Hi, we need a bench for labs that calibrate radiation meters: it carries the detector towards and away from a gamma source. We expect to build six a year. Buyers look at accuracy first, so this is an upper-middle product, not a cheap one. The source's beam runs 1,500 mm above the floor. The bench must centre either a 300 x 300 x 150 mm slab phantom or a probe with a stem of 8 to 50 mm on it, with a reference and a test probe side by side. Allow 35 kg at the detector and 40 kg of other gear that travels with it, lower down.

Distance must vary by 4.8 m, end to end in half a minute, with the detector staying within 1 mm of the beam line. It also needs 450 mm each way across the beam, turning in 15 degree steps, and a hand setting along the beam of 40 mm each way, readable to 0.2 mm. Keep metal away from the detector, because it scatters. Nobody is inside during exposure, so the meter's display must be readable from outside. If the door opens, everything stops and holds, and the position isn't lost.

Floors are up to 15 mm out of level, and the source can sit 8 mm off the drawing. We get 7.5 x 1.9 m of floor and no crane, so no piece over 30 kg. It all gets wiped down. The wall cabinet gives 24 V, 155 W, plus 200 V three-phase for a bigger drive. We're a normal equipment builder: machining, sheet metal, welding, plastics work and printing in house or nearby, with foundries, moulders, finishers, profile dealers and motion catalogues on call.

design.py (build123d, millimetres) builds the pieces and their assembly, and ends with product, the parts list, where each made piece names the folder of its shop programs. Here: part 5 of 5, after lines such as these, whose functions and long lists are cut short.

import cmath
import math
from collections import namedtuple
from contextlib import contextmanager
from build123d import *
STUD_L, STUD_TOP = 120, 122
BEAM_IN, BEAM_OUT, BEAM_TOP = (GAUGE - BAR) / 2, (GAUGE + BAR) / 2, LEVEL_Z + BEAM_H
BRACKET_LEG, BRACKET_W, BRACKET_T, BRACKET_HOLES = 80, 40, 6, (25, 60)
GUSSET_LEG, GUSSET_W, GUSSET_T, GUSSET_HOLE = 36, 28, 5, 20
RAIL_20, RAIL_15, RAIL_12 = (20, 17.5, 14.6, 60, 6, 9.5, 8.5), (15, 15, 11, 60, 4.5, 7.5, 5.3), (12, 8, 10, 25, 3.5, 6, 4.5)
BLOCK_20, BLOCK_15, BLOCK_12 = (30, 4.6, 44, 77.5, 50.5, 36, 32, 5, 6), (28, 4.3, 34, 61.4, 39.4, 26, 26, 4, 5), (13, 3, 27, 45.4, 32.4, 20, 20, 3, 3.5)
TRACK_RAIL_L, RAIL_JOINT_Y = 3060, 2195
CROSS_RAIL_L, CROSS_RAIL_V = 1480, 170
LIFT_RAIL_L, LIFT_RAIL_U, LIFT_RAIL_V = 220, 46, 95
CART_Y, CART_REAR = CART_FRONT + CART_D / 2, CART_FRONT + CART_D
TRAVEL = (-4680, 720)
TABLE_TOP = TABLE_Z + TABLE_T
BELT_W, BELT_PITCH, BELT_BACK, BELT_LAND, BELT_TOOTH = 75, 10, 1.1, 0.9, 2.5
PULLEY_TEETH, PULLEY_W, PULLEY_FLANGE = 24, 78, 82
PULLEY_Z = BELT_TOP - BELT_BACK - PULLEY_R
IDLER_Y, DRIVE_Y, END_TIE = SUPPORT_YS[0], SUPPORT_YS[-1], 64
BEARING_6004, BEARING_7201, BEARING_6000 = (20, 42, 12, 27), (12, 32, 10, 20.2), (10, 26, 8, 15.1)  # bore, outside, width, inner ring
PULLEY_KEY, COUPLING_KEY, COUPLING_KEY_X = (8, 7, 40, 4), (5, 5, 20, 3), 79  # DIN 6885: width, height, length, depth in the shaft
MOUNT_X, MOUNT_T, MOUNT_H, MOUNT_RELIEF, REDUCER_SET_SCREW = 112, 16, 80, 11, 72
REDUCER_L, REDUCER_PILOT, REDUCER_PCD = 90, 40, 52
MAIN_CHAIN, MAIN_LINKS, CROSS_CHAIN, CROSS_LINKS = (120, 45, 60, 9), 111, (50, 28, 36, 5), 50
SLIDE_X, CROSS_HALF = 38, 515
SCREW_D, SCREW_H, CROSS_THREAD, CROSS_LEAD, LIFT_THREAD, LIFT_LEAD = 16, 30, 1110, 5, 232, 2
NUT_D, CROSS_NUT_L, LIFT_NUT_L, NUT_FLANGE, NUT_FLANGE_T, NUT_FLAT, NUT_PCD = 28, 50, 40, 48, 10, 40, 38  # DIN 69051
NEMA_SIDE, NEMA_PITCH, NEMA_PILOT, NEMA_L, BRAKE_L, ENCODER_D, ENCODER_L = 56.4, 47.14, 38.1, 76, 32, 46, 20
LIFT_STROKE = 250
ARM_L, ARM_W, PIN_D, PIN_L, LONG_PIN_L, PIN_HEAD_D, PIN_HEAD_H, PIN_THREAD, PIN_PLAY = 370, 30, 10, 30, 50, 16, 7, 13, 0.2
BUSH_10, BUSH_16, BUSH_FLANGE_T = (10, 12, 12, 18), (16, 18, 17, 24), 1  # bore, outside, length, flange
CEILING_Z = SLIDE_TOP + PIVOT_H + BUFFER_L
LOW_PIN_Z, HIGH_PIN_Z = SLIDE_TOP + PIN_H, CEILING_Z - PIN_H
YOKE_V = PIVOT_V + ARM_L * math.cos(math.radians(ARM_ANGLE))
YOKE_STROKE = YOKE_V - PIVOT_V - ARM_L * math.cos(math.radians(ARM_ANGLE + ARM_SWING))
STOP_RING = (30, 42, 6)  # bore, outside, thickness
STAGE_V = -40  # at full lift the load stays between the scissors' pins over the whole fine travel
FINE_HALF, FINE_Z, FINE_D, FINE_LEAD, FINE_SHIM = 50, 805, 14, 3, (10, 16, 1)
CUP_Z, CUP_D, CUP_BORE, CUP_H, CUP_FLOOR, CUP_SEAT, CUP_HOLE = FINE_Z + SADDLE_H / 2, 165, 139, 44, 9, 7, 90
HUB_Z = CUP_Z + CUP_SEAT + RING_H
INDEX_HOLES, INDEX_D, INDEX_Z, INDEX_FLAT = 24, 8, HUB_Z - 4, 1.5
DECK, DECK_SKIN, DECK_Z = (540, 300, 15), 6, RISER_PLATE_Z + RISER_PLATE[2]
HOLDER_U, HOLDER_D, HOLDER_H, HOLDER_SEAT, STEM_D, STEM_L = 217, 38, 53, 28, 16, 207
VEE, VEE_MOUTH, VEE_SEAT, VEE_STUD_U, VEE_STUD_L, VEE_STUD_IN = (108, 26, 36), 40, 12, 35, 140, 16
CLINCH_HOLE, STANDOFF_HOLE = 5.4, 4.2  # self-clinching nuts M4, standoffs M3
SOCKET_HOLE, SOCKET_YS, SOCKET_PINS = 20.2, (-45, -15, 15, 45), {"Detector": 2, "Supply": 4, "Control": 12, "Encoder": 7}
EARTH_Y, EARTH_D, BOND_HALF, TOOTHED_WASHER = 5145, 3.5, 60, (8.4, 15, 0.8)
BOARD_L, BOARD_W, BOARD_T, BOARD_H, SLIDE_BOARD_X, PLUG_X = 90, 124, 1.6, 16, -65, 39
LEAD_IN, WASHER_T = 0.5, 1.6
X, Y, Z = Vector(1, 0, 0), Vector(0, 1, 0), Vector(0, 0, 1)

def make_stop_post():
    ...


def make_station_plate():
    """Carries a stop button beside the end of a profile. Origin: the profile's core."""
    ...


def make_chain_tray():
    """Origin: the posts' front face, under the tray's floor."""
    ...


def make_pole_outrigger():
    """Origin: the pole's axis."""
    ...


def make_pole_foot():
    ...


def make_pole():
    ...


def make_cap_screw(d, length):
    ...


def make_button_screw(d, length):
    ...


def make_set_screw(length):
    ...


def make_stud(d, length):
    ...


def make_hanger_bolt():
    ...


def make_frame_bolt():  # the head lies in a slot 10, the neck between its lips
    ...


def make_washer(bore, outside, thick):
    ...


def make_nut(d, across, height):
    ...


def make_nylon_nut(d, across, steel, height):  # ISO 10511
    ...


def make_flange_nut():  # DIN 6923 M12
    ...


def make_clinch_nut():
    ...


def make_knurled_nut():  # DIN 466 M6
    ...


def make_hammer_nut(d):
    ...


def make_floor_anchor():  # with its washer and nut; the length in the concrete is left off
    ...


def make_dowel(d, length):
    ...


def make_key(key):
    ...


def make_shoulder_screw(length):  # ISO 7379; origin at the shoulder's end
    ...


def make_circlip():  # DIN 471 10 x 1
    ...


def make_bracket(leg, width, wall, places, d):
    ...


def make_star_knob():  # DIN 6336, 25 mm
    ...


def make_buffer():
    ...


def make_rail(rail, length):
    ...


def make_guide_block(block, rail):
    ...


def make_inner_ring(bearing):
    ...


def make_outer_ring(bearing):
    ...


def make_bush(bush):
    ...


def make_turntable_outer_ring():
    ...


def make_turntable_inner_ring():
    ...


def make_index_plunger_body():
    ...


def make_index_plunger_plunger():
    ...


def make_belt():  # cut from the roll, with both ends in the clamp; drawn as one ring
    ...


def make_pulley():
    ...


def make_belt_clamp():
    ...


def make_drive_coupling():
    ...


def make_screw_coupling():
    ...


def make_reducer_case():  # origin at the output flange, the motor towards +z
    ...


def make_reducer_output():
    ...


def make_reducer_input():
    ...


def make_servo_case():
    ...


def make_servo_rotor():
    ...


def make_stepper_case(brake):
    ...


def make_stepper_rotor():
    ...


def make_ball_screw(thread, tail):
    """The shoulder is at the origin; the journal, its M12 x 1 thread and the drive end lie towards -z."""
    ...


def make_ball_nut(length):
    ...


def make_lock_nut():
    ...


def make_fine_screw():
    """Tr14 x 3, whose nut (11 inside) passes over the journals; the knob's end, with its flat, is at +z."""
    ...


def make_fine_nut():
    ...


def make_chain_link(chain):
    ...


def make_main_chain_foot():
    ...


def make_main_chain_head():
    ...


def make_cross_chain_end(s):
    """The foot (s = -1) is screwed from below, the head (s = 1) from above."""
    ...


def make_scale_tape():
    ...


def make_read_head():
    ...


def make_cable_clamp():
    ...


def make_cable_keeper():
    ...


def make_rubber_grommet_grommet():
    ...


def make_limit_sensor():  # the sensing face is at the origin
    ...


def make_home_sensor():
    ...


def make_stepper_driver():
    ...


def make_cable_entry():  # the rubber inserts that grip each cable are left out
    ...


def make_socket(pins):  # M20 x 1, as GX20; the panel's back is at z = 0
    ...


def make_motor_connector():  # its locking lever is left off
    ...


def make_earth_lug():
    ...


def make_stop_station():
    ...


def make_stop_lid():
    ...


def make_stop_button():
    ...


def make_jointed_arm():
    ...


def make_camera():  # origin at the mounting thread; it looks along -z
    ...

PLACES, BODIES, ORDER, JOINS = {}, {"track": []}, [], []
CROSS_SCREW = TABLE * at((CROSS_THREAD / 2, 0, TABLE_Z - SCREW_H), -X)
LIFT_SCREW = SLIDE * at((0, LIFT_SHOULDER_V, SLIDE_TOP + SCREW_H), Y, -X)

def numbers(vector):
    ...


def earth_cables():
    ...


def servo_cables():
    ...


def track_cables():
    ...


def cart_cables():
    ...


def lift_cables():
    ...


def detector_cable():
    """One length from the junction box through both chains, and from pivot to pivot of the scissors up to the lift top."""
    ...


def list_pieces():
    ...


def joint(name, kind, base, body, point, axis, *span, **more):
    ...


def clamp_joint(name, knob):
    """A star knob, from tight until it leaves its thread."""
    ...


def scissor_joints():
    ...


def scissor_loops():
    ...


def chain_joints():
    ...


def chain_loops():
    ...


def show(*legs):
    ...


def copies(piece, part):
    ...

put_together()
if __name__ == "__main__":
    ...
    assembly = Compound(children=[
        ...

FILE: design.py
        *copies("Pole outrigger", make_pole_outrigger()),  # Pole outrigger
        *copies("Pole foot", make_pole_foot()),  # Pole foot
        *copies("Pole", make_pole()),  # Pole
        *copies("Stop post", make_stop_post()),  # Stop post
        *copies("Station plate", make_station_plate()),  # Station plate
        *copies("Chain tray", make_chain_tray()),  # Chain tray
        *copies("Floor anchor", make_floor_anchor()),  # Floor anchor
        *copies("Levelling stud", make_stud(12, STUD_L)),  # Levelling stud
        *copies("Flange nut", make_flange_nut()),  # Flange nut
        *copies("Corner bracket", make_bracket(BRACKET_LEG, BRACKET_W, BRACKET_T, BRACKET_HOLES, 8)),  # Corner bracket
        *copies("Gusset", make_bracket(GUSSET_LEG, GUSSET_W, GUSSET_T, [GUSSET_HOLE], 6)),  # Gusset
        *copies("Scale tape", make_scale_tape()),  # Scale tape
        *copies("Track rail", make_rail(RAIL_20, TRACK_RAIL_L)),  # Track rail
        *copies("Limit sensor", make_limit_sensor()),  # Limit sensor
        *copies("Sensor nut", make_nut(8, 13, 4)),  # Sensor nut
        *copies("Motor connector", make_motor_connector()),  # Motor connector
        *copies("Detector socket", make_socket(SOCKET_PINS["Detector"])),  # Detector socket
        *copies("Socket nut", make_nut(20, 23, 3)),  # Socket nut
        *copies("Supply socket", make_socket(SOCKET_PINS["Supply"])),  # Supply socket
        *copies("Control socket", make_socket(SOCKET_PINS["Control"])),  # Control socket
        *copies("Encoder socket", make_socket(SOCKET_PINS["Encoder"])),  # Encoder socket
        *copies("Standoff", make_washer(3, STANDOFF_HOLE, BOARD_H)),  # Standoff
        *copies("Clinch nut", make_clinch_nut()),  # Clinch nut
        *copies("Cable entry", make_cable_entry()),  # Cable entry
        *copies("Frame bolt", make_frame_bolt()),  # Frame bolt
        *copies("Track block", make_guide_block(BLOCK_20, RAIL_20)),  # Track block
        *copies("Read head", make_read_head()),  # Read head
        *copies("Cable clamp", make_cable_clamp()),  # Cable clamp
        *copies("Cable keeper", make_cable_keeper()),  # Cable keeper
        *copies("Grommet", make_rubber_grommet_grommet()),  # Grommet
        *copies("Buffer", make_buffer()),  # Buffer
        *copies("Pulley key", make_key(PULLEY_KEY)),  # Pulley key
        *copies("Pulley", make_pulley()),  # Pulley
        *copies("Pulley bearing inner ring", make_inner_ring(BEARING_6004)),  # Pulley bearing inner ring
        *copies("Pulley bearing outer ring", make_outer_ring(BEARING_6004)),  # Pulley bearing outer ring
        *copies("Coupling key", make_key(COUPLING_KEY)),  # Coupling key
        *copies("Drive coupling", make_drive_coupling()),  # Drive coupling
        *copies("Reducer case", make_reducer_case()),  # Reducer case
        *copies("Reducer output", make_reducer_output()),  # Reducer output
        *copies("Reducer input", make_reducer_input()),  # Reducer input
        *copies("Servo case", make_servo_case()),  # Servo case
        *copies("Servo rotor", make_servo_rotor()),  # Servo rotor
        *copies("Belt", make_belt()),  # Belt
        *copies("Belt clamp", make_belt_clamp()),  # Belt clamp
        *copies("Dowel 5x20", make_dowel(5, 20)),  # Dowel 5x20
        *copies("Dowel 5x30", make_dowel(5, 30)),  # Dowel 5x30
        *copies("Thrust bearing inner ring", make_inner_ring(BEARING_7201)),  # Thrust bearing inner ring
        *copies("Thrust bearing outer ring", make_outer_ring(BEARING_7201)),  # Thrust bearing outer ring
        *copies("Cross screw", make_ball_screw(CROSS_THREAD, True)),  # Cross screw
        *copies("Cross nut", make_ball_nut(CROSS_NUT_L)),  # Cross nut
        *copies("Tail bearing inner ring", make_inner_ring(BEARING_6000)),  # Tail bearing inner ring
        *copies("Tail bearing outer ring", make_outer_ring(BEARING_6000)),  # Tail bearing outer ring
        *copies("Circlip", make_circlip()),  # Circlip
        *copies("Lock nut", make_lock_nut()),  # Lock nut
        *copies("Screw coupling", make_screw_coupling()),  # Screw coupling
        *copies("Cross motor case", make_stepper_case(BRAKE_L)),  # Cross motor case
        *copies("Cross motor rotor", make_stepper_rotor()),  # Cross motor rotor
        *copies("Driver stud", make_dowel(3, 10)),  # Driver stud
        *copies("Stepper driver", make_stepper_driver()),  # Stepper driver
        *copies("Cross rail", make_rail(RAIL_15, CROSS_RAIL_L)),  # Cross rail
        *copies("Cross block", make_guide_block(BLOCK_15, RAIL_15)),  # Cross block
        *copies("Home sensor", make_home_sensor()),  # Home sensor
        *copies("Stop station", make_stop_station()),  # Stop station
        *copies("Stop lid", make_stop_lid()),  # Stop lid
        *copies("Stop button", make_stop_button()),  # Stop button
        *copies("Lift rail", make_rail(RAIL_12, LIFT_RAIL_L)),  # Lift rail
        *copies("Lift block", make_guide_block(BLOCK_12, RAIL_12)),  # Lift block
        *copies("Lift screw", make_ball_screw(LIFT_THREAD, False)),  # Lift screw
        *copies("Lift nut", make_ball_nut(LIFT_NUT_L)),  # Lift nut
        *copies("Stop ring", make_washer(*STOP_RING)),  # Stop ring
        *copies("Bush 16", make_bush(BUSH_16)),  # Bush 16
        *copies("Fine screw", make_fine_screw()),  # Fine screw
        *copies("Fine nut", make_fine_nut()),  # Fine nut
        *copies("Shim ring", make_washer(*FINE_SHIM)),  # Shim ring
        *copies("Bush 10", make_bush(BUSH_10)),  # Bush 10
        *copies("Rod washer", make_washer(8.4, 24, 2)),  # Rod washer
        *copies("Shoulder screw", make_shoulder_screw(PIN_L)),  # Shoulder screw
        *copies("Long shoulder screw", make_shoulder_screw(LONG_PIN_L)),  # Long shoulder screw
        *copies("Lift motor case", make_stepper_case(BRAKE_L)),  # Lift motor case
        *copies("Lift motor rotor", make_stepper_rotor()),  # Lift motor rotor
        *copies("Turntable bearing outer ring", make_turntable_outer_ring()),  # Turntable bearing outer ring
        *copies("Turntable bearing inner ring", make_turntable_inner_ring()),  # Turntable bearing inner ring
        *copies("Plunger nut", make_nut(16, 24, 8)),  # Plunger nut
        *copies("Plunger body", make_index_plunger_body()),  # Plunger body
        *copies("Plunger pin", make_index_plunger_plunger()),  # Plunger pin
        *copies("Strap stud", make_stud(6, VEE_STUD_L)),  # Strap stud
        *copies("Knurled nut", make_knurled_nut()),  # Knurled nut
        *copies("Star knob", make_star_knob()),  # Star knob
        *copies("Jointed arm", make_jointed_arm()),  # Jointed arm
        *copies("Camera", make_camera()),  # Camera
        *copies("Main chain foot", make_main_chain_foot()),  # Main chain foot
        *copies("Main chain head", make_main_chain_head()),  # Main chain head
        *copies("Cross chain foot", make_cross_chain_end(-1)),  # Cross chain foot
        *copies("Cross chain head", make_cross_chain_end(1)),  # Cross chain head
        *copies("Main chain link", make_chain_link(MAIN_CHAIN)),  # Main chain link
        *copies("Cross chain link", make_chain_link(CROSS_CHAIN)),  # Cross chain link
        *copies("Bolt M12x25", make_hanger_bolt()),  # Bolt M12x25
        *copies("Button screw M4x8", make_button_screw(4, 8)),  # Button screw M4x8
        *copies("Button screw M4x12", make_button_screw(4, 12)),  # Button screw M4x12
        *copies("Button screw M4x16", make_button_screw(4, 16)),  # Button screw M4x16
        *copies("Button screw M4x30", make_button_screw(4, 30)),  # Button screw M4x30
        *copies("Button screw M6x12", make_button_screw(6, 12)),  # Button screw M6x12
        *copies("Button screw M6x20", make_button_screw(6, 20)),  # Button screw M6x20
        *copies("Button screw M8x25", make_button_screw(8, 25)),  # Button screw M8x25
        *copies("Earth lug", make_earth_lug()),  # Earth lug
        *copies("Toothed washer", make_washer(*TOOTHED_WASHER)),  # Toothed washer
        *copies("Hammer nut M4", make_hammer_nut(4)),  # Hammer nut M4
        *copies("Hammer nut M5", make_hammer_nut(5)),  # Hammer nut M5
        *copies("Hammer nut M6", make_hammer_nut(6)),  # Hammer nut M6
        *copies("Hammer nut M8", make_hammer_nut(8)),  # Hammer nut M8
        *copies("Nut M8", make_nut(8, 13, 6.8)),  # Nut M8
        *copies("Nylon nut M3", make_nylon_nut(3, 5.5, 2.4, 4)),  # Nylon nut M3
        *copies("Nylon nut M4", make_nylon_nut(4, 7, 3.2, 5)),  # Nylon nut M4
        *copies("Nylon nut M8", make_nylon_nut(8, 13, 6.8, 9.2)),  # Nylon nut M8
        *copies("Screw M3x6", make_cap_screw(3, 6)),  # Screw M3x6
        *copies("Screw M3x10", make_cap_screw(3, 10)),  # Screw M3x10
        *copies("Screw M3x25", make_cap_screw(3, 25)),  # Screw M3x25
        *copies("Screw M4x12", make_cap_screw(4, 12)),  # Screw M4x12
        *copies("Screw M4x14", make_cap_screw(4, 14)),  # Screw M4x14
        *copies("Screw M4x16", make_cap_screw(4, 16)),  # Screw M4x16
        *copies("Screw M5x12", make_cap_screw(5, 12)),  # Screw M5x12
        *copies("Screw M5x16", make_cap_screw(5, 16)),  # Screw M5x16
        *copies("Screw M5x20", make_cap_screw(5, 20)),  # Screw M5x20
        *copies("Screw M5x25", make_cap_screw(5, 25)),  # Screw M5x25
        *copies("Screw M6x16", make_cap_screw(6, 16)),  # Screw M6x16
        *copies("Screw M6x20", make_cap_screw(6, 20)),  # Screw M6x20
        *copies("Screw M6x30", make_cap_screw(6, 30)),  # Screw M6x30
        *copies("Screw M6x35", make_cap_screw(6, 35)),  # Screw M6x35
        *copies("Screw M6x40", make_cap_screw(6, 40)),  # Screw M6x40
        *copies("Screw M6x55", make_cap_screw(6, 55)),  # Screw M6x55
        *copies("Screw M6x70", make_cap_screw(6, 70)),  # Screw M6x70
        *copies("Screw M8x16", make_cap_screw(8, 16)),  # Screw M8x16
        *copies("Screw M8x20", make_cap_screw(8, 20)),  # Screw M8x20
        *copies("Screw M8x25", make_cap_screw(8, 25)),  # Screw M8x25
        *copies("Screw M8x35", make_cap_screw(8, 35)),  # Screw M8x35
        *copies("Screw M8x40", make_cap_screw(8, 40)),  # Screw M8x40
        *copies("Screw M8x70", make_cap_screw(8, 70)),  # Screw M8x70
        *copies("Set screw M5x5", make_set_screw(5)),  # Set screw M5x5
        *copies("Set screw M5x6", make_set_screw(6)),  # Set screw M5x6
        *copies("Set screw M5x8", make_set_screw(8)),  # Set screw M5x8
        *copies("Set screw M5x16", make_set_screw(16)),  # Set screw M5x16
        *copies("Washer M6", make_washer(6.4, 12, WASHER_T)),  # Washer M6
        *copies("Washer M8", make_washer(8.4, 16, WASHER_T)),  # Washer M8
        *copies("Washer M12", make_washer(13, 24, 2.5)),  # Washer M12
    ])

    middle = lambda z, u=0, v=0: (SLIDE_X + u, CART_Y + v, z)
    product = {
        "name": "Floor-rail calibration bench",
        "yearly": 6,
        "pieces": list_pieces(),  # the cover strip of the profiles' slots is left out: it is cut to fit at assembly
        "bodies": BODIES,
        # Shoulder screws (6 N m in aluminium), set screws and the screws of motors and ball nuts get medium threadlocker, which is listed as no join
        "joins": JOINS,
        "joints": [
            joint("travel", "slide", "track", "cart", (0, CART_Y, BEAM_TOP), Y, *TRAVEL),
            joint("cross", "slide", "cart", "slide", middle(TABLE_TOP), X, -CROSS_HALF - SLIDE_X, CROSS_HALF - SLIDE_X),
            joint("lift", "slide", "slide", "lift top", middle(CEILING_Z), Z, 0, LIFT_STROKE),
            joint("fine", "slide", "lift top", "saddle", middle(FINE_Z, 0, STAGE_V), Y, -FINE_HALF, FINE_HALF),
            joint("turntable", "hinge", "saddle", "turntable", middle(HUB_Z, 0, STAGE_V), Z, after={"index pin": INDEX_D, "turntable clamp": 180}, holds_by=["Star knob-2", "Turntable hub-1"]),
            joint("index pin", "slide", "saddle", "index pin", middle(INDEX_Z, CUP_D / 2, STAGE_V), X, 0, INDEX_D, holds_by=["Plunger body-1", "Plunger pin-1"]),
            joint("fine knob", "hinge", "lift top", "fine screw", middle(FINE_Z, 0, STAGE_V), Y, -360 * FINE_HALF / FINE_LEAD, 360 * FINE_HALF / FINE_LEAD, after={"fine clamp": 180}),
            *map(clamp_joint, ("fine clamp", "turntable clamp"), PLACES["Star knob"]),
            joint("drive pulley", "hinge", "track", "drive pulley", (0, DRIVE_Y, PULLEY_Z), X),
            joint("idler pulley", "hinge", "track", "idler pulley", (0, IDLER_Y, PULLEY_Z), X),
            joint("servo rotor", "hinge", "track", "servo rotor", (MOUNT_X + REDUCER_L, DRIVE_Y, PULLEY_Z), X),
            joint("cross screw", "hinge", "cart", "cross screw", CROSS_SCREW.position, X),
            joint("lift screw", "hinge", "slide", "lift screw", LIFT_SCREW.position, Y),
            joint("lower yoke", "slide", "slide", "lower yoke", middle(LOW_PIN_Z, 0, YOKE_V), Y, -YOKE_STROKE, 0),
            joint("upper yoke", "slide", "lift top", "upper yoke", middle(HIGH_PIN_Z, 0, YOKE_V), Y, -YOKE_STROKE, 0),
            *scissor_joints(),
            *chain_joints(),
        ],
        "loops": scissor_loops() + chain_loops(),
        "couples": [
            # The clamp is no wheel: it grips the belt's upper run, which moves 240 with each turn of the pulley
            {"follows": "drive pulley", "drive": "travel", "ratio": -360 / (PULLEY_TEETH * BELT_PITCH), "between": ["Pulley-1", "Belt clamp-1"], "belt": "Belt-1"},
            {"follows": "idler pulley", "drive": "drive pulley", "between": ["Pulley-2", "Pulley-1"], "belt": "Belt-1"},
            {"follows": "servo rotor", "drive": "drive pulley", "ratio": 20, "between": ["Reducer input-1", "Reducer output-1"], "unit": True},
            {"follows": "cross screw", "drive": "cross", "ratio": -360 / CROSS_LEAD, "between": ["Cross screw-1", "Cross nut-1"], "unit": True},
            {"follows": "lift screw", "drive": "lower yoke", "ratio": -360 / LIFT_LEAD, "between": ["Lift screw-1", "Lift nut-1"], "unit": True},
            {"follows": "fine", "drive": "fine knob", "ratio": -FINE_LEAD / 360, "between": ["Fine nut-1", "Fine screw-1"], "unit": True},
        ],

        "stops": [
            {"joint": "travel", "at": TRAVEL[0], "between": ["Cart bar-1", "Buffer-1"]},
            {"joint": "travel", "at": TRAVEL[1], "between": ["Cart bar-2", "Buffer-3"]},
            {"joint": "cross", "at": -CROSS_HALF - SLIDE_X, "between": ["Slide plate-1", "Slide bumper-1"]},
            {"joint": "cross", "at": CROSS_HALF - SLIDE_X, "between": ["Slide plate-1", "Slide bumper-2"]},
            {"joint": "lift", "at": 0, "between": ["Lift top-1", "Buffer-5"]},
            {"joint": "lift", "at": LIFT_STROKE, "between": ["Lower yoke-1", "Stop ring-1"]},
            {"joint": "fine", "at": -FINE_HALF, "between": ["Bush 16-1", "End plate-1"]},
            {"joint": "fine", "at": FINE_HALF, "between": ["Bush 16-3", "End plate-2"]},
        ],
        # Travel: 1.27 N m x 20 x 0.94 at a radius of 38.2; the amplifier limits the peak to what reducer and coupling bear.
        # Cross: 0.9 N m at 600 rpm and 1.5 when slow, on a lead of 5 at 0.9.
        "drives": [
            {"joint": "travel", "by": ["Servo case-1", "Servo rotor-1"], "rated": 620, "peak": 1100, "speed": 250, "brake": True},
            {"joint": "cross", "by": ["Cross motor case-1", "Cross motor rotor-1"], "rated": 1000, "peak": 1700, "speed": 50, "brake": True},
            {"joint": "lift", "by": ["Lift motor case-1", "Lift motor rotor-1"], "rated": 750, "peak": 850, "speed": 10, "brake": True},
        ],
        "tools": [{"on": "Instrument table-1", "at": numbers(middle(DECK_Z + DECK[2], 0, STAGE_V)), "payload_kg": 35}],
        "carries": [{"on": ["Instrument table-1"], "newtons": 350}, {"on": ["Table-1"], "newtons": 400}],
        # The wall cabinet (servo amplifier, 24 V supply, safety relay) and the search button wired to it are left out; the cabinet's cables end at the motor connector and the junction box's sockets.
        # Servo rail: amplifier, 3 x 200 V, 2.8 A (8.4 peak), sealed motor connector -> 4 x 0.75 mm2 with earth -> servo; it enters no box. Its encoder -> encoder socket.
        # Earth: one terminal of the motor connector -> servo case; the other -> 4 mm2 -> the track's earth screw. A bond bridges each beam's joint,
        #   and the hammer nuts' ribs carry earth on through brackets and ties.
        # 24 V motor rail: behind the safety relay, 10 A, supply socket -> 8 A fuse on the cart board -> 3 x 1.5 mm2 in the main chain -> slide board. It feeds
        #   the drivers' power stages (4 A a phase; cross 3.6 A and lift 2 A from the rail, never at once, each by a 5 A fuse and a 10 A plug) and the three brakes (0.5 A fuses).
        # 24 V logic rail: never switched, 0.5 A, supply socket -> 1.1 A fuse on the cart board -> the same cable's third core. It feeds the sensors, the camera (0.1 A),
        #   the drivers' logic with their encoders, and on each board a 5 V regulator (0.1 A) for controller, RS-485 driver and read head: all axes count on with the door open.
        # Cart board: servo brake (0.3 A, MOSFET); near limit, home and far limit (three inputs, cables in the right beam's slot).
        #   Both limits also go straight through the control socket to the amplifier's overtravel inputs.
        # Slide board: step, direction and enable of two stepper drivers, cross and lift brakes (0.17 A and a MOSFET each), read head (A, B and the reference pulse that zeroes the count),
        #   left limit, right limit, home and both lift limits (five inputs). It ends and biases the bus. Each driver has a motor and an encoder cable; the lift's run in the cross chain.
        # Stop buttons: three, each with two contacts, in series through both boards to the control socket; the safety relay cuts servo and motor rails, and the brakes close.
        # Scissors, slide and cart are open: the room's door and the irradiator's stop button lie in the same relay's circuit, which is reset only at the desk outside,
        #   after the search button on the room's wall has been pressed and the door closed.
        # Detectors: their own leads plug in on the lift top; a twin triaxial cable carries signal and bias unbroken to the detector socket, for the meter outside.
        "cables": servo_cables() + earth_cables() + track_cables() + cart_cables() + lift_cables() + [detector_cable()],
        # The frame's bolts slide into their slots loose, and are tightened afterwards through the bars' cross holes
        "order": ORDER,
        "show": show(({"travel": -1410}, 1), ({"lift": 200}, 0.5), ({"cross": -HOLDER_U - SLIDE_X}, 0.5), ({"cross": HOLDER_U - SLIDE_X}, 1),
                     ({"turntable clamp": 180, "fine clamp": 180, "index pin": INDEX_D}, 0.15), ({"turntable": 90, "fine knob": 3600}, 0.6), ({"turntable": 0, "fine knob": 0}, 0.6),
                     ({"turntable clamp": 0, "fine clamp": 0, "index pin": 0}, 0.15), ({"travel": 0, "cross": 0}, 1), ({"lift": 0}, 0.5)),
        "stands": False,
        "mounted": [f"{piece}-{k + 1}" for piece in ("Floor anchor", "Floor plate", "Chain foot plate") for k in range(len(PLACES[piece]))],
        # Volts and watts are those of the 24 V rails; the servo takes 400 W more at 200 V
        "spec": {"grams": 530000, "volts": 24, "watts": 155},
    }
